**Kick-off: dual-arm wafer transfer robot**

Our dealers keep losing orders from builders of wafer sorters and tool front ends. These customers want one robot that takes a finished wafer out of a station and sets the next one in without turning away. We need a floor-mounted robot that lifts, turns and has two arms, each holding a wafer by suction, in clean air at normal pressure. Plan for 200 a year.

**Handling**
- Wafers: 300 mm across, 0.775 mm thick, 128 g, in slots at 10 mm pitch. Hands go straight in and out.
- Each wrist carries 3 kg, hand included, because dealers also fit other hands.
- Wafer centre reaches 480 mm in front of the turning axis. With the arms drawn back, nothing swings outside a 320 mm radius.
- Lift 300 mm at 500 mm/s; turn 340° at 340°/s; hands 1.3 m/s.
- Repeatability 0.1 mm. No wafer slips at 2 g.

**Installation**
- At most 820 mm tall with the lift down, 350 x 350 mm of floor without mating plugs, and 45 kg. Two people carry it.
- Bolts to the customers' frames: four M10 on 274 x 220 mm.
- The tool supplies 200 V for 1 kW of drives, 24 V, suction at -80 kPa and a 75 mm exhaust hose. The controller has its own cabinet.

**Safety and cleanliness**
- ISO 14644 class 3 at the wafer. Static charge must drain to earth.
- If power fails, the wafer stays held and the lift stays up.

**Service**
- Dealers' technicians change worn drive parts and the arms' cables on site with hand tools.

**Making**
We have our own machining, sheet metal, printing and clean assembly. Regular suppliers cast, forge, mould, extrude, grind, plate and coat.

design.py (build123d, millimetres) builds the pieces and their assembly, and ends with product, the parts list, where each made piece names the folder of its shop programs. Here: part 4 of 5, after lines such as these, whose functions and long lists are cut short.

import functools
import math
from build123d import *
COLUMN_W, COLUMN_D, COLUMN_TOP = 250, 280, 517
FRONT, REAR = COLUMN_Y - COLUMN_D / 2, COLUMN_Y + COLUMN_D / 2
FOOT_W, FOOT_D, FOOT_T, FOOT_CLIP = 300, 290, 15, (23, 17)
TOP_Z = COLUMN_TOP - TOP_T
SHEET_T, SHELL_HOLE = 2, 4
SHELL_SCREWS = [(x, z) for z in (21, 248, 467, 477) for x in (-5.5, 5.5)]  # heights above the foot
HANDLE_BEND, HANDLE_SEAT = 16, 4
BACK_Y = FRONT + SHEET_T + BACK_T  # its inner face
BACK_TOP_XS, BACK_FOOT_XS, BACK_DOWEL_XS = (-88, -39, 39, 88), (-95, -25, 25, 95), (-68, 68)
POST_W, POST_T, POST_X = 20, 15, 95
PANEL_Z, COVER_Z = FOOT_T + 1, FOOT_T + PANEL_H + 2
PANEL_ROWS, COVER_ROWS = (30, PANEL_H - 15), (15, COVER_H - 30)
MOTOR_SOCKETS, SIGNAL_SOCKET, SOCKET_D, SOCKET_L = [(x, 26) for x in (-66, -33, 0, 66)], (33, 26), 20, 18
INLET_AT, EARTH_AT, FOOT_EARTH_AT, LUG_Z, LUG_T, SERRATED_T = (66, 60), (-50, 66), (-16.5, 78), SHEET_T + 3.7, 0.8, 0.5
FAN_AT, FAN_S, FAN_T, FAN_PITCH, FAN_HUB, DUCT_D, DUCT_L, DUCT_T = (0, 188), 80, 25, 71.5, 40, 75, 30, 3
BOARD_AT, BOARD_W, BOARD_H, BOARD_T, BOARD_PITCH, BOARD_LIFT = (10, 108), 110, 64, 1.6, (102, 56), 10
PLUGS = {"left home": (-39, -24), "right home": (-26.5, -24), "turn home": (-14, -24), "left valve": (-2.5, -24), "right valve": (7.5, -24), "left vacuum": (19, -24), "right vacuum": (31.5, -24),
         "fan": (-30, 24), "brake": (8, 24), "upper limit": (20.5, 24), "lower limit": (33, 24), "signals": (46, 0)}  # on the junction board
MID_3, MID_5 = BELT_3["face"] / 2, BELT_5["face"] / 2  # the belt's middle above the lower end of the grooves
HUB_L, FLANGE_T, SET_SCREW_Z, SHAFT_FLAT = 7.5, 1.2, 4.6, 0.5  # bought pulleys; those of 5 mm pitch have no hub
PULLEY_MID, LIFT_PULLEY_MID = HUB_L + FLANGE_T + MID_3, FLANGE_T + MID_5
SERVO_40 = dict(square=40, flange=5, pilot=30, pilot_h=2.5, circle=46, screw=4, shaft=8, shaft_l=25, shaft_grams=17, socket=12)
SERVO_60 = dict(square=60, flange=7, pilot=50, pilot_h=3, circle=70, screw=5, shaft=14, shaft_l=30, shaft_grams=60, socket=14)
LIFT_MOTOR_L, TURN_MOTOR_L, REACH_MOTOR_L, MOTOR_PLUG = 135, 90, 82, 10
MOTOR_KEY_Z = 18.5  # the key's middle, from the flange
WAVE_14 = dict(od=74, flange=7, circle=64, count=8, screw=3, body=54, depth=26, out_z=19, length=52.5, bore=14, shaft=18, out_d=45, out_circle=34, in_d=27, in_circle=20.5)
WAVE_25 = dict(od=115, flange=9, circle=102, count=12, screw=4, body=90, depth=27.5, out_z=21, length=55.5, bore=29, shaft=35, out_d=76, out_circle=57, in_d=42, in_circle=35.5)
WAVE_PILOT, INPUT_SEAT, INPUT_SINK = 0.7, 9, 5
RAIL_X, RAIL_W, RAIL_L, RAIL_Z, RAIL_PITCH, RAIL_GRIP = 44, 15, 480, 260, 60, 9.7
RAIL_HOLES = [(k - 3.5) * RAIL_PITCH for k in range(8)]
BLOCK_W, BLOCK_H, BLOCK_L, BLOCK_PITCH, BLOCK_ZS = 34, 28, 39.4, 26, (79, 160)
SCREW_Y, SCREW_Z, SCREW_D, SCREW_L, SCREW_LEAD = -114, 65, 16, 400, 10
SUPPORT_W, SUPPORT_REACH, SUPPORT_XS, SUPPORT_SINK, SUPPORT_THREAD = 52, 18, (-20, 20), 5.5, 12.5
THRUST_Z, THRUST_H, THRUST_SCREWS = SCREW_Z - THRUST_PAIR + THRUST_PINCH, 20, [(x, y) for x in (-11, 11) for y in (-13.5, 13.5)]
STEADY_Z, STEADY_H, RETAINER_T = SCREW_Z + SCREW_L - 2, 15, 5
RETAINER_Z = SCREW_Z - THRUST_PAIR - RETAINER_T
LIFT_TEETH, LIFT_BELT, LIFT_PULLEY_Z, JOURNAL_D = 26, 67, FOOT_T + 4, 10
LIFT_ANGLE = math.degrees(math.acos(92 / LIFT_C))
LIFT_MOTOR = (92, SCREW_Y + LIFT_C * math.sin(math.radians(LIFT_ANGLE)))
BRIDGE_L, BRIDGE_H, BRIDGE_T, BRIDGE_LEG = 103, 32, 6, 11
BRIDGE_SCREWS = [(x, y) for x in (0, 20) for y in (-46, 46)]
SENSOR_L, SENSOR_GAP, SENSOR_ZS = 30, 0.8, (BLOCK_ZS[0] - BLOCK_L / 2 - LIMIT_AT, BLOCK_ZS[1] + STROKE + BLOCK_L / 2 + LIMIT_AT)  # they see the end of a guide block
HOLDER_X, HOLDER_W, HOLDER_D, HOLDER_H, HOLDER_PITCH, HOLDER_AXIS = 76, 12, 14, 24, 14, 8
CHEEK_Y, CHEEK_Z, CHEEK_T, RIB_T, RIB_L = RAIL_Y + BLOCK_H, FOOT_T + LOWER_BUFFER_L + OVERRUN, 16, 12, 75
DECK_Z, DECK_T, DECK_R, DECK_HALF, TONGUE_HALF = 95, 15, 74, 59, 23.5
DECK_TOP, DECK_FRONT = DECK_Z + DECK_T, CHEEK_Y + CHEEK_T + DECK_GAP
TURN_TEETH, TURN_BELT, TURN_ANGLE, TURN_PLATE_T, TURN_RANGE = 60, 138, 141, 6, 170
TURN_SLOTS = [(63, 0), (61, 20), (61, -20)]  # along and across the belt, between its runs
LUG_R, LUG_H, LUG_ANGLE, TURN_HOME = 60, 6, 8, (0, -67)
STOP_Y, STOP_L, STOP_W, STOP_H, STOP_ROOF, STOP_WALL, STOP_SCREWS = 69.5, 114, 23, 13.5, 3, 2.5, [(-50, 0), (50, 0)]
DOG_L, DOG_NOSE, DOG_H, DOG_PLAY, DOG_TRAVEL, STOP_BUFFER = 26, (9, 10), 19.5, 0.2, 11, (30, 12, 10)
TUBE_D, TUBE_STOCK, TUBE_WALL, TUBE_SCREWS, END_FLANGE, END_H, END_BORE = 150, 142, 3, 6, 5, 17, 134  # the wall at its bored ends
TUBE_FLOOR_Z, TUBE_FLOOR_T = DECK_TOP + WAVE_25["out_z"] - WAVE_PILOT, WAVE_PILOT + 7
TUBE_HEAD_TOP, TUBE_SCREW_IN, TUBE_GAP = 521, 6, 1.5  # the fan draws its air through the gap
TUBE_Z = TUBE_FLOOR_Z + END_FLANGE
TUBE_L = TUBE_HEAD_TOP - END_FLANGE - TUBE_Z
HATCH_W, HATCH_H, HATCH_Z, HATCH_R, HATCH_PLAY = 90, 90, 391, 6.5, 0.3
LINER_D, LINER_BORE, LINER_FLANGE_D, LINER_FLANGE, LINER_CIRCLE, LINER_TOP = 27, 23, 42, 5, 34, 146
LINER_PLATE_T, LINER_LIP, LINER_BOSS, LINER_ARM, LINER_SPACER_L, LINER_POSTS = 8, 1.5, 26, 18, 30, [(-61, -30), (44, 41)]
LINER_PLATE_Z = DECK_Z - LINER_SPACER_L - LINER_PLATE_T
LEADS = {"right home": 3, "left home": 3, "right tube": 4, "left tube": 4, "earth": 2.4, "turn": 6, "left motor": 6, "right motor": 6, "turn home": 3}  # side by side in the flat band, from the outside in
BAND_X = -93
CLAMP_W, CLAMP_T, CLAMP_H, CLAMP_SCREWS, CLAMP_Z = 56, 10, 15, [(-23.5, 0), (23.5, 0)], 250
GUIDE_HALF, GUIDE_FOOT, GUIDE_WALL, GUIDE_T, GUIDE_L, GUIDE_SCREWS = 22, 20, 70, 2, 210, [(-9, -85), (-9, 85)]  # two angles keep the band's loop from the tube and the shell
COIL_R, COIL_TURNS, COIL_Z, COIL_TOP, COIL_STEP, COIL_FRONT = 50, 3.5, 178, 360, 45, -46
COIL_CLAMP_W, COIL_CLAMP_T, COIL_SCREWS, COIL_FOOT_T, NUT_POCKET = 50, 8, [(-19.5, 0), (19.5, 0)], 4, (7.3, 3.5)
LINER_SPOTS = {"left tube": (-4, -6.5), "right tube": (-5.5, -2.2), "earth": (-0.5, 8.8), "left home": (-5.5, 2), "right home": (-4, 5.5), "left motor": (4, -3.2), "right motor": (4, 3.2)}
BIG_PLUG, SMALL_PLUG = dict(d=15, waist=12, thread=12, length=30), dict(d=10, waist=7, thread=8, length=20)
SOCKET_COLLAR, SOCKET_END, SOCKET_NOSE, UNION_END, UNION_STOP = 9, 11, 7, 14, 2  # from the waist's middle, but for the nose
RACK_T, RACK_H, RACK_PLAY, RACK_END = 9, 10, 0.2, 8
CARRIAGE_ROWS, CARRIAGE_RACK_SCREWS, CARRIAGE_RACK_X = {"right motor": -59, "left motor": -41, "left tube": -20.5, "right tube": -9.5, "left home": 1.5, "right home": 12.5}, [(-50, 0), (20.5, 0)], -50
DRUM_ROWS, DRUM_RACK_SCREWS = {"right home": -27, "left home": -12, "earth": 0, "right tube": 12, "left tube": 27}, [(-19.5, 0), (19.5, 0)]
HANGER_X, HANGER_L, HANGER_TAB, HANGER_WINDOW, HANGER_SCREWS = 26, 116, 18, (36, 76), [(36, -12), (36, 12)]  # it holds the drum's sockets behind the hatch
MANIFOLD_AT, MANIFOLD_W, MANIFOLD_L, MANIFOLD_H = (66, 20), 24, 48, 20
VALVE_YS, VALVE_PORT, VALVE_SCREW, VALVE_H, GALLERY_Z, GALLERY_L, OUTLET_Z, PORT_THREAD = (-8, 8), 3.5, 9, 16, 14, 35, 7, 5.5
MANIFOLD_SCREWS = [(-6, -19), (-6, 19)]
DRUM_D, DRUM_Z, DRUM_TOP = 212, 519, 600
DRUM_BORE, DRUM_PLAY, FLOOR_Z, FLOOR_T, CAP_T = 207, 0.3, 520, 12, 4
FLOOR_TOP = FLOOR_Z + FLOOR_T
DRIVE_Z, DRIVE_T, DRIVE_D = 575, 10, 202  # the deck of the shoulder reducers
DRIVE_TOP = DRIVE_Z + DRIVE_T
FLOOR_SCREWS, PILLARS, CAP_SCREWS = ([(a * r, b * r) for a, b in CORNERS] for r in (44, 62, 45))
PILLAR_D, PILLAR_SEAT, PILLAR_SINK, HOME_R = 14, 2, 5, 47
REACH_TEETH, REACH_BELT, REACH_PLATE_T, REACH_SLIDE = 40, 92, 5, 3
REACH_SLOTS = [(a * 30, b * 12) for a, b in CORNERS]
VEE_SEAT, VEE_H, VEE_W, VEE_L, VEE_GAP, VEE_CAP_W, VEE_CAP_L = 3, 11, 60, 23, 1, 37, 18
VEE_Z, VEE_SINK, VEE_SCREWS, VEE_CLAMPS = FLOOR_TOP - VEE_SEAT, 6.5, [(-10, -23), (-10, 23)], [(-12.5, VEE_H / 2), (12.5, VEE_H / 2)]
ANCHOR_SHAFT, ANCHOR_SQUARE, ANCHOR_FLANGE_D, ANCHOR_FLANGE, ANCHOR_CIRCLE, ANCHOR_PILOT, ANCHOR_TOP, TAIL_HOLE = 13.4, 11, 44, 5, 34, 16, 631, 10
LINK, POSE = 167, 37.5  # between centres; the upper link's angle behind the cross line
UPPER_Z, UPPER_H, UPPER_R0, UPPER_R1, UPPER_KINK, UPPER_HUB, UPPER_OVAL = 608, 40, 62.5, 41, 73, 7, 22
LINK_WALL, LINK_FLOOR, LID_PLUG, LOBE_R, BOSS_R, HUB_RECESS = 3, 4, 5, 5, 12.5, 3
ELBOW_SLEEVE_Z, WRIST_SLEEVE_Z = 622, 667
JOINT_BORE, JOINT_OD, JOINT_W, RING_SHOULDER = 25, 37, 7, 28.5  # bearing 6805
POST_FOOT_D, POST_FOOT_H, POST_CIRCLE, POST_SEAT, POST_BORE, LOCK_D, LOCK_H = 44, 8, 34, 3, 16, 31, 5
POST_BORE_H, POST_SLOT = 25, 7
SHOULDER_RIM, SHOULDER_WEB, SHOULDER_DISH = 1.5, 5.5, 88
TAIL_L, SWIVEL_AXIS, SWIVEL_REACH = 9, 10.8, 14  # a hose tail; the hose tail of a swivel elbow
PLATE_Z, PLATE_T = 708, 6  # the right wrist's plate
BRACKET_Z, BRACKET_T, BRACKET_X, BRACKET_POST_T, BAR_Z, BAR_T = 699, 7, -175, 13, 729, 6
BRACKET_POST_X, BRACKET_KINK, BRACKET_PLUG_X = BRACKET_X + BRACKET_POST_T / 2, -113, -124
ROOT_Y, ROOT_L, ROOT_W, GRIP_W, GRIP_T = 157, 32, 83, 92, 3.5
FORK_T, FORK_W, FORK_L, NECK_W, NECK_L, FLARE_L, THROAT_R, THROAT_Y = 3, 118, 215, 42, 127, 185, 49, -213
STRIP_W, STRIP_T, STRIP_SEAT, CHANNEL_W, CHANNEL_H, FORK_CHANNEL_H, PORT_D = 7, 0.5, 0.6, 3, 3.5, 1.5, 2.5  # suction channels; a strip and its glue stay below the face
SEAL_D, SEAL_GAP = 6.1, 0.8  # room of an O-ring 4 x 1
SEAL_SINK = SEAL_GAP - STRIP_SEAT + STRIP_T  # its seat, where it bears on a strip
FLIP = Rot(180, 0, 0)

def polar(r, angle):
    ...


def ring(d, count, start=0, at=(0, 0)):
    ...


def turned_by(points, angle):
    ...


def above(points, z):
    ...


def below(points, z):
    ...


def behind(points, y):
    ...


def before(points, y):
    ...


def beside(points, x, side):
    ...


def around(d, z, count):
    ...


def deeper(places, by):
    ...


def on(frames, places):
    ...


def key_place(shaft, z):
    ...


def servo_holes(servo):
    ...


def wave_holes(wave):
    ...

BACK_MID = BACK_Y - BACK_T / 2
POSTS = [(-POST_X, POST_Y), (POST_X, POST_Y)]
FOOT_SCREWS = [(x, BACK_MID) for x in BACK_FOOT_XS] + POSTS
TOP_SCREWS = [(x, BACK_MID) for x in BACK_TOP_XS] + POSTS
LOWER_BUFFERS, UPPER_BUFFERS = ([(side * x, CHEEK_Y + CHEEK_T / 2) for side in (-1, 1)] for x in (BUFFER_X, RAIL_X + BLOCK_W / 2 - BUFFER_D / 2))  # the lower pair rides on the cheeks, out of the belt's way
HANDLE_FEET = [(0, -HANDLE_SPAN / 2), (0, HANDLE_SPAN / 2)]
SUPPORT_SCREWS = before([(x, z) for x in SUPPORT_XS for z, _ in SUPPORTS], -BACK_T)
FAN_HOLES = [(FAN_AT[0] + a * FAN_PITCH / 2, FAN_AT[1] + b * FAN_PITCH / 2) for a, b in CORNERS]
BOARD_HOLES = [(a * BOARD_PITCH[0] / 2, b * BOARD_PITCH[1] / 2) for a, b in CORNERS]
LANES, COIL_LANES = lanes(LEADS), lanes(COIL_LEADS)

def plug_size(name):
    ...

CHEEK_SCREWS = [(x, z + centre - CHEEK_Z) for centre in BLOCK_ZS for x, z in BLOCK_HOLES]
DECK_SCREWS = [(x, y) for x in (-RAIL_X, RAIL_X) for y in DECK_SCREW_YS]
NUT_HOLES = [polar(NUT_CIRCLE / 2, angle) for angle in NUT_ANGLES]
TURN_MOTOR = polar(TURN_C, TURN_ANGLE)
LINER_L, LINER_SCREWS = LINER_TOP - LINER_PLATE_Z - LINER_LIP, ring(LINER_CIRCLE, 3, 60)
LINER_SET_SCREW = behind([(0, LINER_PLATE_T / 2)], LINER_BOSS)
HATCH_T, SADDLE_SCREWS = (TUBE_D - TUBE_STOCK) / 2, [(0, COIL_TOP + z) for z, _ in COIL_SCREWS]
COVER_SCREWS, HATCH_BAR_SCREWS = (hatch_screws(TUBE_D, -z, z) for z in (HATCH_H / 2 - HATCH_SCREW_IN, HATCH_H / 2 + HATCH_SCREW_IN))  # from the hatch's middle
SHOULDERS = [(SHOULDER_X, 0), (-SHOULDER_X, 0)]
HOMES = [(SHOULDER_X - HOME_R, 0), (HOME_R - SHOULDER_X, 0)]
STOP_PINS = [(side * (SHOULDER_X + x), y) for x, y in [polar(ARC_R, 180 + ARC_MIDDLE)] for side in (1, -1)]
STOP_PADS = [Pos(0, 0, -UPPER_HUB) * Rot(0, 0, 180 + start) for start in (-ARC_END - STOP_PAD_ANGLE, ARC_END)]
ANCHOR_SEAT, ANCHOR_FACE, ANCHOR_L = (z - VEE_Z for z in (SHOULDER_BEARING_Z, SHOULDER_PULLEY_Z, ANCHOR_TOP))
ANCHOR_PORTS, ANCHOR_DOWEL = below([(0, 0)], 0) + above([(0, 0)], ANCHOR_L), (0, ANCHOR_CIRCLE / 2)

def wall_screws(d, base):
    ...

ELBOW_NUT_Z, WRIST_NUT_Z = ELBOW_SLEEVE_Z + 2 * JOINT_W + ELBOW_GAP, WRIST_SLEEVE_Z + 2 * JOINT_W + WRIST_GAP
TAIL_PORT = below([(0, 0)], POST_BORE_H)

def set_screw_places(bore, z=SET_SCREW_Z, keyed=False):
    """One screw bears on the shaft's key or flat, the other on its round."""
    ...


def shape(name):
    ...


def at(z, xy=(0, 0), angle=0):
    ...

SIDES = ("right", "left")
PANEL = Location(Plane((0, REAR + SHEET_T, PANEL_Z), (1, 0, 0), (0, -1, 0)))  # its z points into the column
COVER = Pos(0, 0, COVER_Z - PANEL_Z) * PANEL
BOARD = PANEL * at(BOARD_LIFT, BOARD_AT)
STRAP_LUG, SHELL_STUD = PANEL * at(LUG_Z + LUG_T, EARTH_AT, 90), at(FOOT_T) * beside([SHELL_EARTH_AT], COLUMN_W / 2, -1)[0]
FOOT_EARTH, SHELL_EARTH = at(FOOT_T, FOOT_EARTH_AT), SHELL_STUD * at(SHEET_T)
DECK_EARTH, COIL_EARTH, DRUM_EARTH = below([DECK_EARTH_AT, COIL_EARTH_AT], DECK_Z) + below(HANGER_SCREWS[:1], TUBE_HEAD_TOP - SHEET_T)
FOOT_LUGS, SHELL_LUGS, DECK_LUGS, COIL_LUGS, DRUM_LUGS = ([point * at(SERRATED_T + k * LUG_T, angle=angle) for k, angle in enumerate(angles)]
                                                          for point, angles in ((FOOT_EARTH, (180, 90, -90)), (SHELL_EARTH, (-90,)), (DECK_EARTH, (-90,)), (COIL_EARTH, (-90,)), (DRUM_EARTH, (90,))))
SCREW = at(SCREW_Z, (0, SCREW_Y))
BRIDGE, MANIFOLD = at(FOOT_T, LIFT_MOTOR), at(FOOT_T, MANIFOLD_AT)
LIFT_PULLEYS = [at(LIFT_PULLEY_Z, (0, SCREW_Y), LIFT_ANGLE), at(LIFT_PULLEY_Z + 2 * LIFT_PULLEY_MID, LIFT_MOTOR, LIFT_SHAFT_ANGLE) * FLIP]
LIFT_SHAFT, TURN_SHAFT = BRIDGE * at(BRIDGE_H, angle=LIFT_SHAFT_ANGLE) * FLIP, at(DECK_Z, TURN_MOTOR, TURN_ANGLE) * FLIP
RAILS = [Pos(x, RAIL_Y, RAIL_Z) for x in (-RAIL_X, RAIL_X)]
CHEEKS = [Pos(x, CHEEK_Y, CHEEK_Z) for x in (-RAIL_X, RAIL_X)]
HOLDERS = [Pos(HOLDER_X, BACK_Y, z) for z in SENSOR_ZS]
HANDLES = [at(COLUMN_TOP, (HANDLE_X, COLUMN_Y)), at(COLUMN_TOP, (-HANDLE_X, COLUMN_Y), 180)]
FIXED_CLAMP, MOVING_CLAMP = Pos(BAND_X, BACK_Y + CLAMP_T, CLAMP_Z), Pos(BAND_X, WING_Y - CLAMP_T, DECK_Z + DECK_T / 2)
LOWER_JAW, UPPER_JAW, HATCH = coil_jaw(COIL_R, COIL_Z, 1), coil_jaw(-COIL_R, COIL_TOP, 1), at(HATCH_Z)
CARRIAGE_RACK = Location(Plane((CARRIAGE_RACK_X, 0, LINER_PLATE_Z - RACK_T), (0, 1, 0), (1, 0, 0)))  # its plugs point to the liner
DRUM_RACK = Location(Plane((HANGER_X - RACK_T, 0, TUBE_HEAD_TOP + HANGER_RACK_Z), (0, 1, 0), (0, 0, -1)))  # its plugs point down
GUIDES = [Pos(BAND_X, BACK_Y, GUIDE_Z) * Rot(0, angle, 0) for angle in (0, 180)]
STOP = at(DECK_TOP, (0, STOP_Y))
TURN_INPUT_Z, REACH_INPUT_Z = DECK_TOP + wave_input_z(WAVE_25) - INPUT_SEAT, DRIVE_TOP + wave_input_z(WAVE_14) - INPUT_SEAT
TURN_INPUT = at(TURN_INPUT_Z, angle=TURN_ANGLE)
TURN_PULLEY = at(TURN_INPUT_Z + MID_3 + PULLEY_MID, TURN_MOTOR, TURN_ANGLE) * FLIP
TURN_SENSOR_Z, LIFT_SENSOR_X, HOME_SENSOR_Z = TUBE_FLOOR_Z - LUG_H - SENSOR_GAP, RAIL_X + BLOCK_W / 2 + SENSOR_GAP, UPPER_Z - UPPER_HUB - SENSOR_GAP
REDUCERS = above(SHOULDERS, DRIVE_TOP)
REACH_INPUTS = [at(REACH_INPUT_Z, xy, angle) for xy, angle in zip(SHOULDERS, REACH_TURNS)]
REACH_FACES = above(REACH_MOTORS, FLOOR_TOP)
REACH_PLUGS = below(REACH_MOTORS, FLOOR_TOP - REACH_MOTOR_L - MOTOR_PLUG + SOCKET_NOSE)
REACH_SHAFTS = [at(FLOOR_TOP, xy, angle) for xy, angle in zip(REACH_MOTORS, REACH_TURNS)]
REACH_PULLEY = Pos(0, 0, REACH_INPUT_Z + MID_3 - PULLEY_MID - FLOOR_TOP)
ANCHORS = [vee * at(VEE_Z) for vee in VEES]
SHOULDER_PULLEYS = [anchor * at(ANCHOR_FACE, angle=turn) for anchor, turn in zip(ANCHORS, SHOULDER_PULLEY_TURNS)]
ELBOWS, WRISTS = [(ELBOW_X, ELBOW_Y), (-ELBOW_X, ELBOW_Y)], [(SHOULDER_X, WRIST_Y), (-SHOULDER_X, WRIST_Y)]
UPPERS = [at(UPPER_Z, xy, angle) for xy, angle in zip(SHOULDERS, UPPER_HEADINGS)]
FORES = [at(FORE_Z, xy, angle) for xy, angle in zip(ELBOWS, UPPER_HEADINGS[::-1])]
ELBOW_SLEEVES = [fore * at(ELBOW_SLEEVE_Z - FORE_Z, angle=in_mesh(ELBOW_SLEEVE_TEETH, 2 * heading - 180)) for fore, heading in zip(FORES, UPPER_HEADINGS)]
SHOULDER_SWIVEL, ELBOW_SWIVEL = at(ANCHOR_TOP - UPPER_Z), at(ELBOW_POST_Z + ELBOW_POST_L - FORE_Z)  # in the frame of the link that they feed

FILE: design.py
PLATE, BRACKET, BAR = at(PLATE_Z, WRISTS[0]), at(BRACKET_Z, WRISTS[1]), at(BAR_Z, (0, ROOT_Y))
LOWER_FORK, UPPER_FORK, POST = at(PLATE_Z + PLATE_T, (0, ROOT_Y)), at(BAR_Z - FORK_T, (0, ROOT_Y)), at(BRACKET_Z + BRACKET_T, (BRACKET_POST_X, ROOT_Y))
GRIPS = [LOWER_FORK * at(FORK_T), UPPER_FORK * FLIP]
STRIP, SEAL = at(STRIP_SEAT - STRIP_T), at(SEAL_GAP / 2 - SEAL_SINK)
FAR = (LINK, 0)

COPIES = []  # name, body, assembly step and place of every copy


def put(name, body, step, *places):
    """Copies of one piece, on one body, fitted in one step."""
    first = sum(copy[0].rpartition("-")[0] == name for copy in COPIES) + 1
    COPIES.extend((f"{name}-{first + k}", body, step, place) for k, place in enumerate(places))
    return [place * shape(name) for place in places]


def pair(name, body, step, frames, *places):
    """The same for the right and the left arm."""
    return [copy for side, frame in zip(SIDES, frames) for copy in put(name, body if body == "drum" else f"{side} {body}", f"{side} {step}", *on(frame, places or [Pos()]))]


def seats(rack, rows, kind, z=0):
    """The places in a socket holder for the leads of one kind."""
    return [rack * Pos(x, 0, z) for name, x in rows.items() if name.endswith(kind)]


def rollers(name, link, frames, spots, z):
    return [copy for k, spot in enumerate(spots, 1) for copy in pair(name, f"{link} roller {k}", f"{link} rollers", frames, at(z, spot))]


# ================================================================ Harness

def run(body, d, *corners):
    """A stretch of cable on one body: straight between its corners, which are bent to a good three diameters."""
    corners = [Vector(corner) for corner in corners]
    ways = [(b - a).normalized() for a, b in zip(corners, corners[1:])]
    points, radius = [(corners[0], ways[0])], 3.1 * d
    for corner, way_in, way_out in zip(corners[1:], ways, ways[1:]):
        turn, inward = math.radians(way_in.get_angle(way_out)), (way_out - way_in * way_in.dot(way_out)).normalized()
        start, steps = corner - way_in * radius * math.tan(turn / 2), math.ceil(turn / 0.6)
        for angle in (turn * k / steps for k in range(steps + 1)):
            points.append((start + way_in * radius * math.sin(angle) + inward * radius * (1 - math.cos(angle)), way_in * math.cos(angle) + inward * math.sin(angle)))
    return [[body, [round(v, 2) for v in point], [round(v, 4) for v in way]] for point, way in points + [(corners[-1], ways[-1])]]


def helix(low, high):
    """A lead's way round the coil, which leaves both clamps level. Its lower half stands with the carriage and its upper half turns with the drum"""
    sweep = round(360 * COIL_TURNS)
    rise = (high - low) / (sweep - COIL_STEP)
    points = []
    for angle in range(COIL_STEP, sweep, COIL_STEP):
        way = Vector(*polar(math.radians(COIL_R), angle + 90), rise).normalized()
        points.append(["carriage" if angle < sweep / 2 else "drum", [round(v, 2) for v in (*polar(COIL_R, angle), low + rise * (angle - COIL_STEP / 2))], [round(v, 4) for v in way]])
    return points


def harness():
    """The leads that ride with the carriage lie side by side in a flat clean-room band. It stands as a loop between its guides, from the frame's clamp to the carriage's.
    Those for the drum end in sockets under the carriage. The service coil leads on through the liner and up the tube, to the arms' motors and the drum's sockets."""
    fixed_y, moving_y, board_y = FIXED_CLAMP.position.Y, MOVING_CLAMP.position.Y, (BOARD * at(BOARD_T)).position.Y
    socket_y, socket_z, rack_z = REAR + SHEET_T - SOCKET_L, PANEL_Z + SIGNAL_SOCKET[1], CARRIAGE_RACK.position.Z
    lane = {name: BAND_X + x for name, x in LANES.items()}
    cables = []

    def cable(d, finish, *stretches):
        cables.append({"d": d, "finish": finish, "through": [point for body, *corners in stretches for point in run(body, d, *corners)]})

    def line_end(rack, x, name, side, straight=0):
        """Where a lead enters its socket (side -1) or its plug (side 1) or their union."""
        length = UNION_STOP + (UNION_END - UNION_STOP) * bool(straight) if name.endswith("tube") else SOCKET_END if side < 0 else SOCKET_COLLAR + plug_size(name)["length"]
        return tuple((rack * Pos(x, 0, side * (length + straight))).position)

    def at_carriage(name, side, straight=0):
        return line_end(CARRIAGE_RACK, CARRIAGE_ROWS[name], name, side, straight)

    def at_drum(name, side, straight=0):
        return line_end(DRUM_RACK, DRUM_ROWS[name], name, side, straight)

    def plug(name, y):
        x, _, z = (BOARD * at(0, PLUGS[name])).position
        return [(x, board_y, z), (x, y, z)]

    def from_lug(lug, straight=10):
        return [tuple((lug * at(2, (0, -14 - along))).position) for along in (0, straight)]

    def up_to_clamp(name):
        return [(lane[name], fixed_y, FOOT_T + LEADS[name] / 2 + 0.5), (lane[name], fixed_y, CLAMP_Z + CLAMP_H / 2)]

    def down_from_clamp(name, z):
        return [(lane[name], moving_y, DECK_TOP), (lane[name], moving_y, z)]

    def to_carriage_socket(name):
        _, y, z = end = at_carriage(name, -1)
        return ("carriage", *down_from_clamp(name, DECK_Z - 5 if name.endswith("motor") else z), (lane[name], y, z), end)

    def from_drum_socket(name, *corners):
        return ("drum", at_drum(name, -1), at_drum(name, -1, 8), *corners)

    def coil_lead(name, finish, below_liner, end):
        """To the liner and up it, round the front to the lower clamp, along the helix, and from the upper clamp round the front again to below its end."""
        d, (x, y), low, high = LEADS[name], LINER_SPOTS[name], COIL_Z + COIL_LANES[name], COIL_TOP + COIL_LANES[name]
        lower = run("carriage", d, *below_liner, (x, y, rack_z), (x, y, low), (x, COIL_FRONT, low), (COIL_R, COIL_FRONT + 12, low), (COIL_R, CLAMP_H / 2, low))
        across = [(end[0], COIL_FRONT, high)] * (name != "right motor")
        upper = run("drum", d, (-COIL_R, CLAMP_H / 2, high), (-COIL_R, COIL_FRONT, high), *across, (*end[:2], high), end)
        cables.append({"d": d, "finish": finish, "through": lower + helix(low, high) + upper})

    def from_socket(k, name):
        x = MOTOR_SOCKETS[k][0]
        return ("frame", (x, socket_y, socket_z), (x, socket_y - 22, socket_z), (lane[name], 45, FOOT_T + 3.5), *up_to_clamp(name))

    def from_board(name, y):
        x, (start, corner) = lane[name], plug(name, y)
        return ("frame", start, corner, (corner[0], y, 52), (x + 30, y, 52), (x, y - 30, FOOT_T + 2), *up_to_clamp(name))

    def along_link(frame, swivel, level):
        """From a link's swivel, level over its pulley and down to the hose tail in its far post."""
        high, low = swivel.position.Z + SWIVEL_AXIS, LINK_FLOOR + 2.3
        return [tuple((frame * Pos(x, 0, z)).position) for x, z in ((SWIVEL_REACH - 6, high), (level, high), (LINK - 40, low), (LINK, low), (LINK, POST_SEAT + POST_BORE_H - 3))]

    # Motors: power, earth and encoder in one screened cable each
    turn_plug = (TURN_MOTOR[0], TURN_MOTOR[1] - SERVO_60["square"] / 2 - MOTOR_PLUG, DECK_Z + TURN_MOTOR_L - 14)
    cable(6, "orange rubber", from_socket(0, "turn"), ("carriage", *down_from_clamp("turn", 68), (turn_plug[0], 4, 68), (turn_plug[0], 4, turn_plug[2]), turn_plug))
    for k, (side, x) in enumerate(zip(SIDES, (49, 42))):
        name = f"{side} motor"
        cable(6, "orange rubber", from_socket(2 - k, name), to_carriage_socket(name))
        coil_lead(name, "orange rubber", [at_carriage(name, 1), (x, CARRIAGE_ROWS[name], rack_z), (x, LINER_SPOTS[name][1], rack_z)], tuple((REACH_PLUGS[k] * at(BIG_PLUG["length"])).position))
    x, y, top = LIFT_MOTOR[0], LIFT_MOTOR[1] + SERVO_60["square"] / 2 + MOTOR_PLUG, FOOT_T + BRIDGE_H + LIFT_MOTOR_L
    cable(6, "orange rubber", ("frame", (MOTOR_SOCKETS[3][0], socket_y, socket_z), (MOTOR_SOCKETS[3][0], socket_y - 21, socket_z), (106, 72, 60), (106, 40, top - 14), (x, y + 25, top - 14), (x, y, top - 14)))
    cable(3, "black rubber", ("frame", *plug("brake", 90), (x, 90, top - 36), (x, y + 20, top - 38), (x, y, top - 38)))

    # Signals, sensors, valves and fan
    cable(6, "grey rubber", ("frame", *plug("signals", 90), (SIGNAL_SOCKET[0], 90, socket_z), (SIGNAL_SOCKET[0], socket_y, socket_z)))
    cable(3, "black rubber", from_board("turn home", 92), ("carriage", *down_from_clamp("turn home", 71), (-30, moving_y, 71), (*TURN_HOME, 71), (*TURN_HOME, TURN_SENSOR_Z - SENSOR_L)))
    for name, y, home in (("left home", 99, HOMES[1]), ("right home", 95.5, HOMES[0])):
        cable(3, "black rubber", from_board(name, y), to_carriage_socket(name))
        coil_lead(name, "black rubber", [at_carriage(name, 1), at_carriage(name, 1, 5)], at_drum(name, 1))
        cable(3, "black rubber", from_drum_socket(name, (*home, FLOOR_TOP - REACH_MOTOR_L + 20), (*home, HOME_SENSOR_Z - SENSOR_L)))
    for name, y, x, z, level in (("lower limit", 99, 112, SENSOR_ZS[0], 200), ("upper limit", 95, 116, SENSOR_ZS[1], 208)):
        start, corner = plug(name, y)
        cable(3, "black rubber", ("frame", start, corner, (70, y, corner[2] + 5), (x, y, level), (x, BACK_Y + HOLDER_AXIS, level), (x, BACK_Y + HOLDER_AXIS, z), (LIFT_SENSOR_X + SENSOR_L, BACK_Y + HOLDER_AXIS, z)))
    stations = [MANIFOLD_AT[1] + y for y in VALVE_YS]  # each arm's valve, sensor and filter stand on one bore
    for side, station, step, y in zip(SIDES, stations, (0, 3.5), (96, 92.5)):
        x, coil = MANIFOLD_AT[0], FOOT_T + MANIFOLD_H + VALVE_H + 14
        start, corner = plug(f"{side} valve", y)
        cable(3, "black rubber", ("frame", start, corner, (90 - step, y, corner[2]), (90 - step, station, coil + 11), (x, station, coil + 11), (x, station, coil)))
        start, corner = plug(f"{side} vacuum", y + 7)
        cable(3, "black rubber", ("frame", start, corner, (118 - step, y + 7, corner[2]), (118 - step, station, FOOT_T + OUTLET_Z + 25), (118 - step, station, FOOT_T + OUTLET_Z), (x + MANIFOLD_W / 2 + 24, station, FOOT_T + OUTLET_Z)))
    for finish, pin in (("red rubber", -1.25), ("black rubber", 1.25)):
        (x, y, z), corner = plug("fan", 100 - pin)
        cable(1.4, finish, ("frame", (x + pin, y, z), (x + pin, corner[1], z), (pin - 52, corner[1], z), (pin - 52, 112, PANEL_Z + FAN_AT[1] - pin), (-FAN_S / 2, 112, PANEL_Z + FAN_AT[1] - pin)))

    # Earth: all four motor sockets, the panel's stud, the foot, the shell, the carriage and the drum
    x, y, z = (PANEL * at(LUG_Z + 2, (EARTH_AT[0], EARTH_AT[1] - 14))).position
    cable(2.4, "green rubber", ("frame", (MOTOR_SOCKETS[1][0] - 5, socket_y, socket_z), (MOTOR_SOCKETS[1][0] - 5, 98, socket_z), (x, 100, socket_z + 14), (x, y, z - 9), (x, y, z)))
    for (x0, _), (x1, _) in zip(MOTOR_SOCKETS, MOTOR_SOCKETS[1:]):
        cable(2.4, "green rubber", ("frame", *[(x, y, socket_z - 4.5) for x, y in ((x0 + 3, socket_y), (x0 + 3, socket_y - 10), (x1 - 3, socket_y - 10), (x1 - 3, socket_y))]))
    (start, _), (end, _) = from_lug(STRAP_LUG), from_lug(FOOT_LUGS[0])
    cable(2.4, "green rubber", ("frame", start, (end[0], *start[1:]), (end[0], 104, start[2] - 16), (end[0], 104, end[2]), end))
    (start, _), (end, _) = from_lug(FOOT_LUGS[1]), from_lug(SHELL_LUGS[0])
    cable(2.4, "green rubber", ("frame", start, (*end[:2], start[2]), end))
    (start, _), (end, _) = from_lug(FOOT_LUGS[2]), from_lug(DECK_LUGS[0])
    cable(2.4, "green rubber", ("frame", start, (lane["earth"], *start[1:]), *up_to_clamp("earth")), ("carriage", *down_from_clamp("earth", 80), (lane["earth"], *end[1:]), end))
    (start, corner), (end, turn) = from_lug(COIL_LUGS[0], 8.5), from_lug(DRUM_LUGS[0], 8)
    coil_lead("earth", "green rubber", [start, corner, (*corner[:2], rack_z)], at_drum("earth", 1))
    cable(2.4, "green rubber", from_drum_socket("earth", (*turn[:2], 485), turn, end))

    # Suction: polyurethane tube 4 x 2.5, from the inlet to the manifold and from each filter to its shoulder post. The arms' tubes lie still in their links, between swivel and post.
    inlet_z, gallery = PANEL_Z + INLET_AT[1], (MANIFOLD_AT[0] + VALVE_PORT, FOOT_T + GALLERY_Z)
    cable(4, "blue plastic", ("frame", (INLET_AT[0], REAR - 10, inlet_z), (INLET_AT[0], 74, inlet_z), (gallery[0], 74, gallery[1]), (gallery[0], MANIFOLD_AT[1] + MANIFOLD_L / 2 + 12, gallery[1])))
    for k, (side, y) in enumerate(zip(SIDES, stations)):
        name, z = f"{side} tube", FOOT_T + OUTLET_Z
        floor = ("frame", (MANIFOLD_AT[0] - MANIFOLD_W / 2 - 26, y, z), (5, y, z), (lane[name], y, z + 3 + 7 * k), (lane[name], -60, FOOT_T + 2.5), *up_to_clamp(name))
        cable(4, "blue plastic", floor, to_carriage_socket(name))
        coil_lead(name, "blue plastic", [at_carriage(name, 1), at_carriage(name, 1, 8)], at_drum(name, 1))
        cable(4, "blue plastic", from_drum_socket(name, (*SHOULDERS[k], TUBE_HEAD_TOP - END_H - 15), (*SHOULDERS[k], VEE_Z - 3)))
        cable(4, "blue plastic", (f"{side} upper link", *along_link(UPPERS[k], SHOULDER_SWIVEL, 60)))
        cable(4, "blue plastic", (f"{side} forearm", *along_link(FORES[k], ELBOW_SWIVEL, 22)))
    return cables


if __name__ == "__main__":
    assembly = Compound(children=[
        *put("Foot", "frame", "foot", Pos()),  # Foot
        *put("Dowel", "frame", "dowels", *above([(x, BACK_MID) for x in BACK_DOWEL_XS], FOOT_T - 8)),  # Dowel
        *put("Backplate", "frame", "backplate", Pos(0, BACK_Y, FOOT_T)),  # Backplate
        *put("Screw M6x20", "frame", "backplate screws", *below(FOOT_SCREWS[:4], 7)),  # Screw M6x20
        *put("Frame post", "frame", "posts", *above(POSTS, FOOT_T)),  # Frame post
        *put("Screw M6x20", "frame", "post screws", *below(POSTS, 7)),  # Screw M6x20
        *put("Column shell", "frame", "shell", at(FOOT_T)),  # Column shell
        *put("Shell stud", "frame", "shell stud", SHELL_STUD),  # Shell stud
        *put("Lock washer", "frame", "shell washer", SHELL_EARTH),  # Lock washer
        *put("Earth lug", "frame", "shell lug", *SHELL_LUGS),  # Earth lug
        *put("Nut M4", "frame", "shell nut", SHELL_LUGS[-1] * at(LUG_T)),  # Nut M4
        *put("Sunk screw M3x8", "frame", "shell screws", *on(at(FOOT_T), before(SHELL_SCREWS, FRONT))),  # Sunk screw M3x8
        *put("Top plate", "frame", "top plate", at(TOP_Z)),  # Top plate
        *put("Sunk screw M6x25", "frame", "top screws", *above(TOP_SCREWS, COLUMN_TOP)),  # Sunk screw M6x25
        *put("Handle", "frame", "handles", *HANDLES),  # Handle
        *put("Screw M5x16", "frame", "handle screws", *on(HANDLES, above(HANDLE_FEET, HANDLE_SEAT))),  # Screw M5x16
        *put("Lower buffer", "carriage", "lower buffers", *below(LOWER_BUFFERS, CHEEK_Z)),  # Lower buffer
        *put("Upper buffer", "frame", "upper buffers", *below(UPPER_BUFFERS, TOP_Z)),  # Upper buffer

        *put("Rear cover", "frame", "cover", COVER),  # Rear cover
        *put("Lock washer", "frame", "cover washers", *on(COVER, below([(x, y) for x in (-POST_X, POST_X) for y in COVER_ROWS], 0))),  # Lock washer
        *put("Screw M4x12", "frame", "cover screws", *on(COVER, below([(x, y) for x in (-POST_X, POST_X) for y in COVER_ROWS], -SERRATED_T))),  # Screw M4x12
        *put("Connector panel", "frame", "panel", PANEL),  # Connector panel
        *put("Screw M4x12", "frame", "panel screws", *on(PANEL, below([(x, y) for x in (-POST_X, POST_X) for y in PANEL_ROWS], 0))),  # Screw M4x12
        *put("Motor socket", "frame", "sockets", *on(PANEL, below(MOTOR_SOCKETS, 0))),  # Motor socket
        *put("Signal socket", "frame", "sockets", *on(PANEL, below([SIGNAL_SOCKET], 0))),  # Signal socket
        *put("Socket nut", "frame", "socket nuts", *on(PANEL, above(MOTOR_SOCKETS + [SIGNAL_SOCKET], SHEET_T))),  # Socket nut
        *put("Vacuum inlet", "frame", "sockets", *on(PANEL, below([INLET_AT], 0))),  # Vacuum inlet
        *put("Nut M12 fine", "frame", "socket nuts", PANEL * at(SHEET_T, INLET_AT)),  # Nut M12 fine
        *put("Earth stud", "frame", "earth stud", PANEL * at(0, EARTH_AT) * FLIP),  # Earth stud
        *put("Lock washer", "frame", "earth washer", PANEL * at(SHEET_T, EARTH_AT)),  # Lock washer
        *put("Nut M4", "frame", "earth nut", PANEL * at(SHEET_T + SERRATED_T, EARTH_AT)),  # Nut M4
        *put("Earth lug", "frame", "earth lug", PANEL * at(LUG_Z, EARTH_AT)),  # Earth lug
        *put("Earth lug", "frame", "strap lug", STRAP_LUG),  # Earth lug
        *put("Nut M4", "frame", "lug nut", PANEL * at(LUG_Z + 2 * LUG_T, EARTH_AT)),  # Nut M4
        *put("Lock washer", "frame", "foot earth washer", FOOT_EARTH),  # Lock washer
        *put("Earth lug", "frame", "foot lugs", *FOOT_LUGS),  # Earth lug
        *put("Screw M4x12", "frame", "foot earth screw", FOOT_LUGS[-1] * at(LUG_T)),  # Screw M4x12
        *put("Fan frame", "frame", "fan", PANEL * at(SHEET_T, FAN_AT)),  # Fan frame
        *put("Fan rotor", "fan", "fan", PANEL * at(SHEET_T, FAN_AT)),  # Fan rotor
        *put("Duct flange", "frame", "duct flange", *on(PANEL, below([FAN_AT], 0))),  # Duct flange
        *put("Screw M4x35", "frame", "fan screws", *on(PANEL, below(FAN_HOLES, -DUCT_T))),  # Screw M4x35
        *put("Nut M4", "frame", "fan nuts", *on(PANEL, above(FAN_HOLES, SHEET_T + FAN_T))),  # Nut M4
        *put("Standoff", "frame", "standoffs", *on(BOARD, above(BOARD_HOLES, -BOARD_LIFT))),  # Standoff
        *put("Junction board", "frame", "board", BOARD),  # Junction board
        *put("Screw M3x6", "frame", "board screws", *on(BOARD, above(BOARD_HOLES, BOARD_T))),  # Screw M3x6

        *put("Manifold", "frame", "manifold", MANIFOLD),  # Manifold
        *put("Screw M4x30", "frame", "manifold screws", *on(MANIFOLD, above(MANIFOLD_SCREWS, MANIFOLD_H))),  # Screw M4x30
        *put("Suction valve", "frame", "valves", *on(MANIFOLD, above([(0, y) for y in VALVE_YS], MANIFOLD_H))),  # Suction valve
        *put("Screw M2x20", "frame", "valve screws", *on(MANIFOLD, above([(x, y) for x in (-VALVE_SCREW, VALVE_SCREW) for y in VALVE_YS], MANIFOLD_H + VALVE_H))),  # Screw M2x20
        *put("Vacuum filter", "frame", "manifold fittings", *on(MANIFOLD, beside([(y, OUTLET_Z) for y in VALVE_YS], -MANIFOLD_W / 2, -1))),  # Vacuum filter
        *put("Vacuum sensor", "frame", "manifold fittings", *on(MANIFOLD, beside([(y, OUTLET_Z) for y in VALVE_YS], MANIFOLD_W / 2, 1))),  # Vacuum sensor
        *put("Inlet fitting", "frame", "manifold fittings", *on(MANIFOLD, behind([(VALVE_PORT, GALLERY_Z)], MANIFOLD_L / 2))),  # Inlet fitting
        *put("Harness clamp", "frame", "fixed clamp back", FIXED_CLAMP * FLIP),  # Harness clamp
        *put("Harness clamp", "frame", "fixed clamp front", FIXED_CLAMP),  # Harness clamp
        *put("Screw M4x30", "frame", "fixed clamp screws", *on(FIXED_CLAMP, behind(CLAMP_SCREWS, CLAMP_T))),  # Screw M4x30
        *put("Nut M4", "frame", "fixed clamp nut", *on(FIXED_CLAMP, before(CLAMP_SCREWS[:1], -CLAMP_T))),  # Nut M4
        *put("Band guide", "frame", "guides", *GUIDES),  # Band guide
        *put("Screw M3x8", "frame", "guide screws", *on(GUIDES, behind(GUIDE_SCREWS, GUIDE_T))),  # Screw M3x8
        *put("Harness clamp", "carriage", "moving clamp back", MOVING_CLAMP),  # Harness clamp
        *put("Harness clamp", "carriage", "moving clamp front", MOVING_CLAMP * FLIP),  # Harness clamp
        *put("Screw M4x30", "carriage", "moving clamp screws", *on(MOVING_CLAMP, before(CLAMP_SCREWS, -CLAMP_T))),  # Screw M4x30
        *put("Harness hanger", "drum", "hanger", at(TUBE_HEAD_TOP)),  # Harness hanger
        *put("Lock washer", "drum", "drum earth washer", DRUM_EARTH),  # Lock washer
        *put("Earth lug", "drum", "drum lug", *DRUM_LUGS),  # Earth lug
        *put("Screw M4x10", "drum", "hanger screws", *below(HANGER_SCREWS[1:], TUBE_HEAD_TOP - SHEET_T), DRUM_LUGS[-1] * at(LUG_T)),  # Screw M4x10
        *put("Drum socket holder", "drum", "drum rack back", DRUM_RACK),  # Drum socket holder
        *put("Drum socket holder", "drum", "drum rack front", DRUM_RACK * FLIP),  # Drum socket holder
        *put("Screw M4x25", "drum", "drum rack screws", *on(DRUM_RACK, before(DRUM_RACK_SCREWS, -RACK_T))),  # Screw M4x25
        *put("Nut M4", "drum", "drum rack nuts", *on(DRUM_RACK, behind(DRUM_RACK_SCREWS, RACK_T + SHEET_T))),  # Nut M4
        *put("Sensor line socket", "drum", "drum sockets", *seats(DRUM_RACK, DRUM_ROWS, "home")),  # Sensor line socket
        *put("Earth line socket", "drum", "drum sockets", *seats(DRUM_RACK, DRUM_ROWS, "earth")),  # Earth line socket
        *put("Tube union", "drum", "drum sockets", *seats(DRUM_RACK, DRUM_ROWS, "tube")),  # Tube union
        *put("Sensor plug", "drum", "drum plugs", *seats(DRUM_RACK, DRUM_ROWS, "home", SOCKET_COLLAR)),  # Sensor plug
        *put("Earth plug", "drum", "drum plugs", *seats(DRUM_RACK, DRUM_ROWS, "earth", SOCKET_COLLAR)),  # Earth plug
        *put("Motor plug", "drum", "reach plugs", *REACH_PLUGS),  # Motor plug

        *put("Liner spacer", "carriage", "liner spacers", *above(LINER_POSTS, DECK_Z - LINER_SPACER_L)),  # Liner spacer
        *put("Liner plate", "carriage", "liner plate", at(LINER_PLATE_Z)),  # Liner plate
        *put("Screw M5x50", "carriage", "liner plate screws", *below(LINER_POSTS, LINER_PLATE_Z)),  # Screw M5x50
        *put("Carriage socket holder", "carriage", "carriage rack top", CARRIAGE_RACK),  # Carriage socket holder
        *put("Carriage socket holder", "carriage", "carriage rack bottom", CARRIAGE_RACK * FLIP),  # Carriage socket holder
        *put("Screw M4x25", "carriage", "carriage rack screws", *on(CARRIAGE_RACK, before(CARRIAGE_RACK_SCREWS, -RACK_T))),  # Screw M4x25
        *put("Motor line socket", "carriage", "carriage sockets", *seats(CARRIAGE_RACK, CARRIAGE_ROWS, "motor")),  # Motor line socket
        *put("Sensor line socket", "carriage", "carriage sockets", *seats(CARRIAGE_RACK, CARRIAGE_ROWS, "home")),  # Sensor line socket
        *put("Tube union", "carriage", "carriage sockets", *seats(CARRIAGE_RACK, CARRIAGE_ROWS, "tube")),  # Tube union
        *put("Motor plug", "carriage", "carriage plugs", *seats(CARRIAGE_RACK, CARRIAGE_ROWS, "motor", SOCKET_COLLAR)),  # Motor plug
        *put("Sensor plug", "carriage", "carriage plugs", *seats(CARRIAGE_RACK, CARRIAGE_ROWS, "home", SOCKET_COLLAR)),  # Sensor plug
        *put("Lock washer", "carriage", "coil earth washer", COIL_EARTH),  # Lock washer
        *put("Earth lug", "carriage", "coil lug", *COIL_LUGS),  # Earth lug
        *put("Screw M4x10", "carriage", "coil earth screw", COIL_LUGS[-1] * at(LUG_T)),  # Screw M4x10
        *put("Cable liner", "carriage", "liner", at(LINER_TOP)),  # Cable liner
        *put("Set screw", "carriage", "liner set screw", *on(at(LINER_PLATE_Z), deeper(LINER_SET_SCREW, LINER_BOSS - LINER_D / 2 + SHAFT_FLAT - 4))),  # Set screw
        *put("Coil foot", "carriage", "coil foot", at(LINER_TOP)),  # Coil foot
        *put("Screw M3x8", "carriage", "coil foot screws", *above(LINER_SCREWS, LINER_TOP + COIL_FOOT_T)),  # Screw M3x8
        *put("Coil clamp", "carriage", "lower jaw", LOWER_JAW),  # Coil clamp
        *put("Screw M4x25", "carriage", "lower jaw screws", *on(LOWER_JAW, behind(COIL_SCREWS, COIL_CLAMP_T))),  # Screw M4x25
        *put("Nut M4", "carriage", "lower jaw nuts", *on(LOWER_JAW, before(COIL_SCREWS, -COIL_CLAMP_T))),  # Nut M4
        *put("Coil saddle", "drum", "saddle", UPPER_JAW * FLIP),  # Coil saddle
        *put("Sunk screw M4x40", "drum", "saddle screws", *beside(SADDLE_SCREWS, -TUBE_D / 2, -1)),  # Sunk screw M4x40
        *put("Nut M4", "drum", "saddle nuts", *on(UPPER_JAW, behind(COIL_SCREWS, -NUT_POCKET[1]))),  # Nut M4
        *put("Coil clamp", "drum", "upper jaw", UPPER_JAW),  # Coil clamp
        *put("Nut M4", "drum", "upper jaw nuts", *on(UPPER_JAW, behind(COIL_SCREWS, COIL_CLAMP_T))),  # Nut M4
        *put("Hatch bar", "drum", "hatch bars", *[HATCH * at(side * HATCH_H / 2) for side in (-1, 1)]),  # Hatch bar
        *put("Sunk screw M3x8", "drum", "hatch bar screws", *on(HATCH, HATCH_BAR_SCREWS)),  # Sunk screw M3x8
        *put("Hatch cover", "drum", "hatch", HATCH),  # Hatch cover
        *put("Sunk screw M3x8", "drum", "hatch screws", *on(HATCH, COVER_SCREWS)),  # Sunk screw M3x8

        *put("Rail", "frame", "rails", *RAILS),  # Rail
        *put("Screw M4x16", "frame", "rail screws", *on(RAILS, behind([(0, z) for z in RAIL_HOLES], RAIL_GRIP))),  # Screw M4x16
        *put("Guide block", "carriage", "blocks", *on(RAILS, [at(z - RAIL_Z) for z in BLOCK_ZS])),  # Guide block
        *put("Cheek", "carriage", "cheeks", *CHEEKS),  # Cheek
        *put("Screw M4x20", "carriage", "cheek screws", *on(CHEEKS, behind(CHEEK_SCREWS, CHEEK_T))),  # Screw M4x20
        *put("Sensor holder", "frame", "holders", *HOLDERS),  # Sensor holder
        *put("Screw M4x25", "frame", "holder screws", *on(HOLDERS, behind([(0, side * HOLDER_PITCH / 2) for side in (-1, 1)], HOLDER_D))),  # Screw M4x25
        *put("Position sensor", "frame", "lift sensors", *on(HOLDERS, beside([(HOLDER_AXIS, 0)], LIFT_SENSOR_X - HOLDER_X, -1))),  # Position sensor
        *put("Nut M5 fine", "frame", "lift sensor nuts", *on(HOLDERS, beside([(HOLDER_AXIS, 0)], HOLDER_W / 2, 1))),  # Nut M5 fine
        *put("Ball screw", "lift screw", "ball screw", SCREW * Rot(0, 0, LIFT_ANGLE)),  # Ball screw
        *put("Ball nut", "carriage", "ball screw", at(DECK_Z, (0, SCREW_Y))),  # Ball nut
        *put("Screw M5x20", "carriage", "ball nut screws", *on(Pos(0, SCREW_Y), below(NUT_HOLES, DECK_Z - 10))),  # Screw M5x20
        *put("Thrust block", "frame", "thrust block", at(THRUST_Z, (0, SCREW_Y))),  # Thrust block
        *put("Thrust bearing inner ring", "lift screw", "upper thrust bearing", SCREW * at(-8)),  # Thrust bearing inner ring
        *put("Thrust bearing outer ring", "frame", "upper thrust bearing", SCREW * at(-8)),  # Thrust bearing outer ring
        *put("Thrust bearing inner ring", "lift screw", "lower thrust bearing", SCREW * at(-16)),  # Thrust bearing inner ring
        *put("Thrust bearing outer ring", "frame", "lower thrust bearing", SCREW * at(-16)),  # Thrust bearing outer ring
        *put("Nut M12 fine", "lift screw", "thrust nut", SCREW * at(-16) * FLIP),  # Nut M12 fine
        *put("Thrust retainer", "frame", "retainer", at(RETAINER_Z, (0, SCREW_Y))),  # Thrust retainer
        *put("Screw M3x10", "frame", "retainer screws", *on(Pos(0, SCREW_Y), below(THRUST_SCREWS, RETAINER_Z))),  # Screw M3x10
        *put("Steady bearing inner ring", "lift screw", "steady bearing", SCREW * at(SCREW_L)),  # Steady bearing inner ring
        *put("Steady bearing outer ring", "frame", "steady bearing", SCREW * at(SCREW_L)),  # Steady bearing outer ring
        *put("Circlip", "lift screw", "circlip", SCREW * at(SCREW_L + 8)),  # Circlip
        *put("Steady block", "frame", "steady block", at(STEADY_Z, (0, SCREW_Y))),  # Steady block
        *put("Screw M5x20", "frame", "support screws", *on(Pos(0, BACK_Y, FOOT_T), deeper(SUPPORT_SCREWS, SUPPORT_SINK))),  # Screw M5x20
        *put("Screw key", "lift screw", "screw key", LIFT_PULLEYS[0] * key_place(JOURNAL_D, LIFT_PULLEY_MID)),  # Screw key
        *put("Screw pulley", "lift screw", "screw pulley", LIFT_PULLEYS[0]),  # Screw pulley
        *put("Set screw", "lift screw", "screw pulley screws", *on(LIFT_PULLEYS[0], set_screw_places(JOURNAL_D, LIFT_PULLEY_MID, keyed=True))),  # Set screw
        *put("Motor bridge", "frame", "bridge", BRIDGE),  # Motor bridge
        *put("Washer M5", "frame", "bridge washers", *on(BRIDGE, above(BRIDGE_SCREWS, BRIDGE_H))),  # Washer M5
        *put("Screw M5x40", "frame", "bridge screws", *on(BRIDGE, above(BRIDGE_SCREWS, BRIDGE_H + 1))),  # Screw M5x40
        *put("Lift motor", "frame", "lift motor", BRIDGE * at(BRIDGE_H) * FLIP),  # Lift motor
        *put("Lift motor shaft", "lift rotor", "lift motor", LIFT_SHAFT),  # Lift motor shaft
        *put("Screw M5x12", "frame", "lift motor screws", *on(BRIDGE, above(servo_holes(SERVO_60), BRIDGE_H + SERVO_60["flange"]))),  # Screw M5x12
        *put("Motor key", "lift rotor", "lift motor key", LIFT_SHAFT * key_place(14, MOTOR_KEY_Z)),  # Motor key
        *put("Lift motor pulley", "lift rotor", "lift motor pulley", LIFT_PULLEYS[1]),  # Lift motor pulley
        *put("Set screw", "lift rotor", "lift motor pulley screws", *on(LIFT_PULLEYS[1], set_screw_places(14, LIFT_PULLEY_MID, keyed=True))),  # Set screw
        *put("Lift belt", "frame", "lift belt", LIFT_PULLEYS[0] * at(LIFT_PULLEY_MID)),  # Lift belt

        *put("Carriage deck", "carriage", "deck", at(DECK_Z)),  # Carriage deck
        *put("Screw M6x20", "carriage", "deck screws", *above(DECK_SCREWS, DECK_TOP - 6.5)),  # Screw M6x20
        *put("Lock washer", "carriage", "deck earth washer", DECK_EARTH),  # Lock washer
        *put("Earth lug", "carriage", "deck lugs", *DECK_LUGS),  # Earth lug
        *put("Screw M4x10", "carriage", "deck earth screw", DECK_LUGS[-1] * at(LUG_T)),  # Screw M4x10
        *put("Turn reducer", "carriage", "turn reducer", at(DECK_TOP)),  # Turn reducer
        *put("Turn reducer output", "drum", "turn reducer", at(DECK_TOP)),  # Turn reducer output
        *put("Turn reducer input", "turn input", "turn reducer", at(DECK_TOP, angle=TURN_ANGLE)),  # Turn reducer input
        *put("Screw M4x20", "carriage", "turn reducer screws", *above(wave_holes(WAVE_25), DECK_TOP + WAVE_25["flange"])),  # Screw M4x20
        *put("Turn pulley", "turn input", "turn pulley", TURN_INPUT),  # Turn pulley
        *put("Screw M3x8", "turn input", "turn pulley screws", *on(TURN_INPUT, below(ring(WAVE_25["in_circle"], 6), INPUT_SINK))),  # Screw M3x8
        *put("Turn motor plate", "carriage", "turn plate", at(DECK_Z - TURN_PLATE_T, TURN_MOTOR)),  # Turn motor plate
        *put("Washer M5", "carriage", "turn plate washers", *below(turned_by(TURN_SLOTS, TURN_ANGLE), DECK_Z - TURN_PLATE_T)),  # Washer M5
        *put("Screw M5x20", "carriage", "turn plate screws", *below(turned_by(TURN_SLOTS, TURN_ANGLE), DECK_Z - TURN_PLATE_T - 1)),  # Screw M5x20
        *put("Turn motor", "carriage", "turn motor", at(DECK_Z, TURN_MOTOR, 180) * FLIP),  # Turn motor
        *put("Turn motor shaft", "turn rotor", "turn motor", TURN_SHAFT),  # Turn motor shaft
        *put("Screw M5x12", "carriage", "turn motor screws", *on(Pos(*TURN_MOTOR), above(servo_holes(SERVO_60), DECK_Z + SERVO_60["flange"]))),  # Screw M5x12
        *put("Motor key", "turn rotor", "turn motor key", TURN_SHAFT * key_place(14, MOTOR_KEY_Z)),  # Motor key
        *put("Turn motor pulley", "turn rotor", "turn motor pulley", TURN_PULLEY),  # Turn motor pulley
        *put("Set screw", "turn rotor", "turn motor pulley screws", *on(TURN_PULLEY, set_screw_places(14, keyed=True))),  # Set screw
        *put("Turn belt", "carriage", "turn belt", TURN_INPUT * at(MID_3)),  # Turn belt
        *put("Stop dog", "carriage", "dog", STOP),  # Stop dog
        *put("Stop buffer", "carriage", "dog buffers", *[STOP * Pos(side * (DOG_L + STOP_BUFFER[0]) / 2, 0) for side in (-1, 1)]),  # Stop buffer
        *put("Stop housing", "carriage", "stop", STOP),  # Stop housing
        *put("Screw M6x25", "carriage", "stop screws", *on(STOP, above(STOP_SCREWS, STOP_H))),  # Screw M6x25
        *put("Position sensor", "carriage", "turn sensor", at(TURN_SENSOR_Z, TURN_HOME)),  # Position sensor
        *put("Nut M5 fine", "carriage", "turn sensor nut", at(DECK_TOP, TURN_HOME)),  # Nut M5 fine

        *put("Tube floor", "drum", "tube floor", at(TUBE_FLOOR_Z)),  # Tube floor
        *put("Home pin", "drum", "turn home pin", at(TUBE_FLOOR_Z - LUG_H, TURN_HOME)),  # Home pin
        *put("Screw M4x12", "drum", "tube floor screws", *above(ring(WAVE_25["out_circle"], WAVE_25["count"]), TUBE_FLOOR_Z + TUBE_FLOOR_T)),  # Screw M4x12
        *put("Lift tube", "drum", "tube", at(TUBE_Z)),  # Lift tube
        *put("Tube head", "drum", "tube head", at(TUBE_HEAD_TOP - END_H)),  # Tube head
        *put("Sunk screw M4x8", "drum", "lower tube screws", *around(TUBE_D, TUBE_Z + TUBE_SCREW_IN, TUBE_SCREWS)),  # Sunk screw M4x8
        *put("Sunk screw M4x8", "drum", "upper tube screws", *around(TUBE_D, TUBE_Z + TUBE_L - TUBE_SCREW_IN, TUBE_SCREWS)),  # Sunk screw M4x8
        *put("Drum floor", "drum", "drum floor", at(FLOOR_Z)),  # Drum floor
        *put("Screw M6x20", "drum", "drum floor screws", *above(FLOOR_SCREWS, FLOOR_TOP - 6)),  # Screw M6x20
        *put("Pillar", "drum", "pillars", *above(PILLARS, FLOOR_TOP - PILLAR_SEAT)),  # Pillar
        *put("Drive deck", "drum", "drive deck", at(DRIVE_Z)),  # Drive deck
        *put("Screw M5x60", "drum", "pillar screws", *below(PILLARS, FLOOR_Z + PILLAR_SINK)),  # Screw M5x60
        *put("Position sensor", "drum", "home sensors", *above(HOMES, HOME_SENSOR_Z)),  # Position sensor
        *put("Nut M5 fine", "drum", "home sensor nuts", *above(HOMES, DRIVE_TOP)),  # Nut M5 fine
        *put("Stop pin", "drum", "stop pins", *above(STOP_PINS, DRIVE_Z)),  # Stop pin
        *put("Cap spacer", "drum", "cap spacers", *above(CAP_SCREWS, DRIVE_TOP)),  # Cap spacer
        *put("Drum wall", "drum", "drum wall", at(DRUM_Z)),  # Drum wall
        *put("Sunk screw M3x8", "drum", "wall screws", *wall_screws(DRUM_D, 0)),  # Sunk screw M3x8
        *put("Drum cap", "drum", "drum cap", at(DRUM_TOP - CAP_T)),  # Drum cap
        *put("Sunk screw M4x25", "drum", "cap screws", *above(CAP_SCREWS, DRUM_TOP)),  # Sunk screw M4x25

        *pair("Reach motor plate", "drum", "motor plate", REACH_FACES),  # Reach motor plate
        *pair("Washer M4", "drum", "plate washers", REACH_FACES, *above(REACH_SLOTS, REACH_PLATE_T)),  # Washer M4
        *pair("Screw M4x12", "drum", "plate screws", REACH_FACES, *above(REACH_SLOTS, REACH_PLATE_T + 0.8)),  # Screw M4x12
        *pair("Reach motor", "drum", "motor", REACH_FACES),  # Reach motor
        *pair("Reach motor shaft", "rotor", "motor", REACH_SHAFTS),  # Reach motor shaft
        *pair("Screw M4x10", "drum", "motor screws", REACH_FACES, *below(servo_holes(SERVO_40), -SERVO_40["flange"])),  # Screw M4x10
        *pair("Reach motor pulley", "rotor", "motor pulley", REACH_SHAFTS, REACH_PULLEY),  # Reach motor pulley
        *pair("Set screw", "rotor", "motor pulley screws", REACH_SHAFTS, *on(REACH_PULLEY, set_screw_places(8))),  # Set screw
        *pair("Reach belt", "drum", "reach belt", REACH_INPUTS, at(MID_3)),  # Reach belt
        *pair("Reach reducer", "drum", "reducer", REDUCERS),  # Reach reducer
        *pair("Reach reducer output", "upper link", "reducer", UPPERS, at(DRIVE_TOP - UPPER_Z)),  # Reach reducer output
        *pair("Reach reducer input", "input", "reducer", REACH_INPUTS, at(DRIVE_TOP - REACH_INPUT_Z)),  # Reach reducer input
        *pair("Screw M3x12", "drum", "reducer screws", REDUCERS, *above(wave_holes(WAVE_14), WAVE_14["flange"])),  # Screw M3x12
        *pair("Reach pulley", "input", "input pulley", REACH_INPUTS),  # Reach pulley
        *pair("Screw M3x8", "input", "input pulley screws", REACH_INPUTS, *below(ring(WAVE_14["in_circle"], 6), INPUT_SINK)),  # Screw M3x8
        *pair("Vee block", "drum", "vee", ANCHORS),  # Vee block
        *pair("Screw M5x12", "drum", "vee screws", ANCHORS, *above(VEE_SCREWS, VEE_H - VEE_SINK)),  # Screw M5x12
        *pair("Vee cap", "drum", "vee cap", ANCHORS),  # Vee cap
        *pair("Screw M5x30", "drum", "vee cap screws", ANCHORS, *beside(VEE_CLAMPS, VEE_CAP_L, 1)),  # Screw M5x30
        *pair("Shoulder post", "drum", "shoulder post", ANCHORS),  # Shoulder post
        *pair("Hose tail", "drum", "shoulder tail", ANCHORS, FLIP),  # Hose tail
        *pair("Shoulder bearing inner ring", "drum", "shoulder bearing", ANCHORS, at(ANCHOR_SEAT)),  # Shoulder bearing inner ring
        *pair("Shoulder bearing outer ring", "upper link", "shoulder bearing", ANCHORS, at(ANCHOR_SEAT)),  # Shoulder bearing outer ring
        *pair("Pulley dowel", "drum", "pulley dowel", ANCHORS, at(ANCHOR_FACE - ANCHOR_FLANGE, ANCHOR_DOWEL)),  # Pulley dowel
        *pair("Shoulder pulley", "drum", "shoulder pulley", SHOULDER_PULLEYS),  # Shoulder pulley
        *pair("Screw M4x10", "drum", "shoulder pulley screws", SHOULDER_PULLEYS, *above(ring(ANCHOR_CIRCLE, 6), SHOULDER_WEB)),  # Screw M4x10
        *pair("Swivel stud", "drum", "shoulder swivel", UPPERS, SHOULDER_SWIVEL),  # Swivel stud
        *pair("Swivel elbow", "upper link", "shoulder swivel", UPPERS, SHOULDER_SWIVEL),  # Swivel elbow

        *pair("Upper link", "upper link", "upper link", UPPERS),  # Upper link
        *pair("Home pin", "upper link", "home pin", above(HOMES, UPPER_Z - UPPER_HUB)),  # Home pin
        *pair("Stop pad", "upper link", "stop pads", UPPERS, *STOP_PADS),  # Stop pad
        *pair("Screw M3x12", "upper link", "upper link screws", UPPERS, *above(ring(WAVE_14["out_circle"], WAVE_14["count"]), LINK_FLOOR)),  # Screw M3x12
        *pair("Elbow post", "upper link", "elbow post", UPPERS, at(POST_SEAT, FAR)),  # Elbow post
        *pair("Hose tail", "upper link", "elbow tail", UPPERS, *on(at(POST_SEAT, FAR), TAIL_PORT)),  # Hose tail
        *pair("Sunk screw M4x10", "upper link", "elbow post screws", UPPERS, *below(ring(POST_CIRCLE, 4, 45, FAR), 0)),  # Sunk screw M4x10
        *pair("Elbow sleeve", "forearm", "elbow sleeve", ELBOW_SLEEVES),  # Elbow sleeve
        *pair("Joint bearing inner ring", "upper link", "lower elbow bearing", above(ELBOWS, ELBOW_SLEEVE_Z)),  # Joint bearing inner ring
        *pair("Joint bearing outer ring", "forearm", "lower elbow bearing", above(ELBOWS, ELBOW_SLEEVE_Z)),  # Joint bearing outer ring
        *pair("Joint bearing inner ring", "upper link", "upper elbow bearing", above(ELBOWS, ELBOW_NUT_Z - JOINT_W)),  # Joint bearing inner ring
        *pair("Joint bearing outer ring", "forearm", "upper elbow bearing", above(ELBOWS, ELBOW_NUT_Z - JOINT_W)),  # Joint bearing outer ring
        *pair("Elbow spacer", "upper link", "elbow spacer", above(ELBOWS, ELBOW_SLEEVE_Z + JOINT_W)),  # Elbow spacer
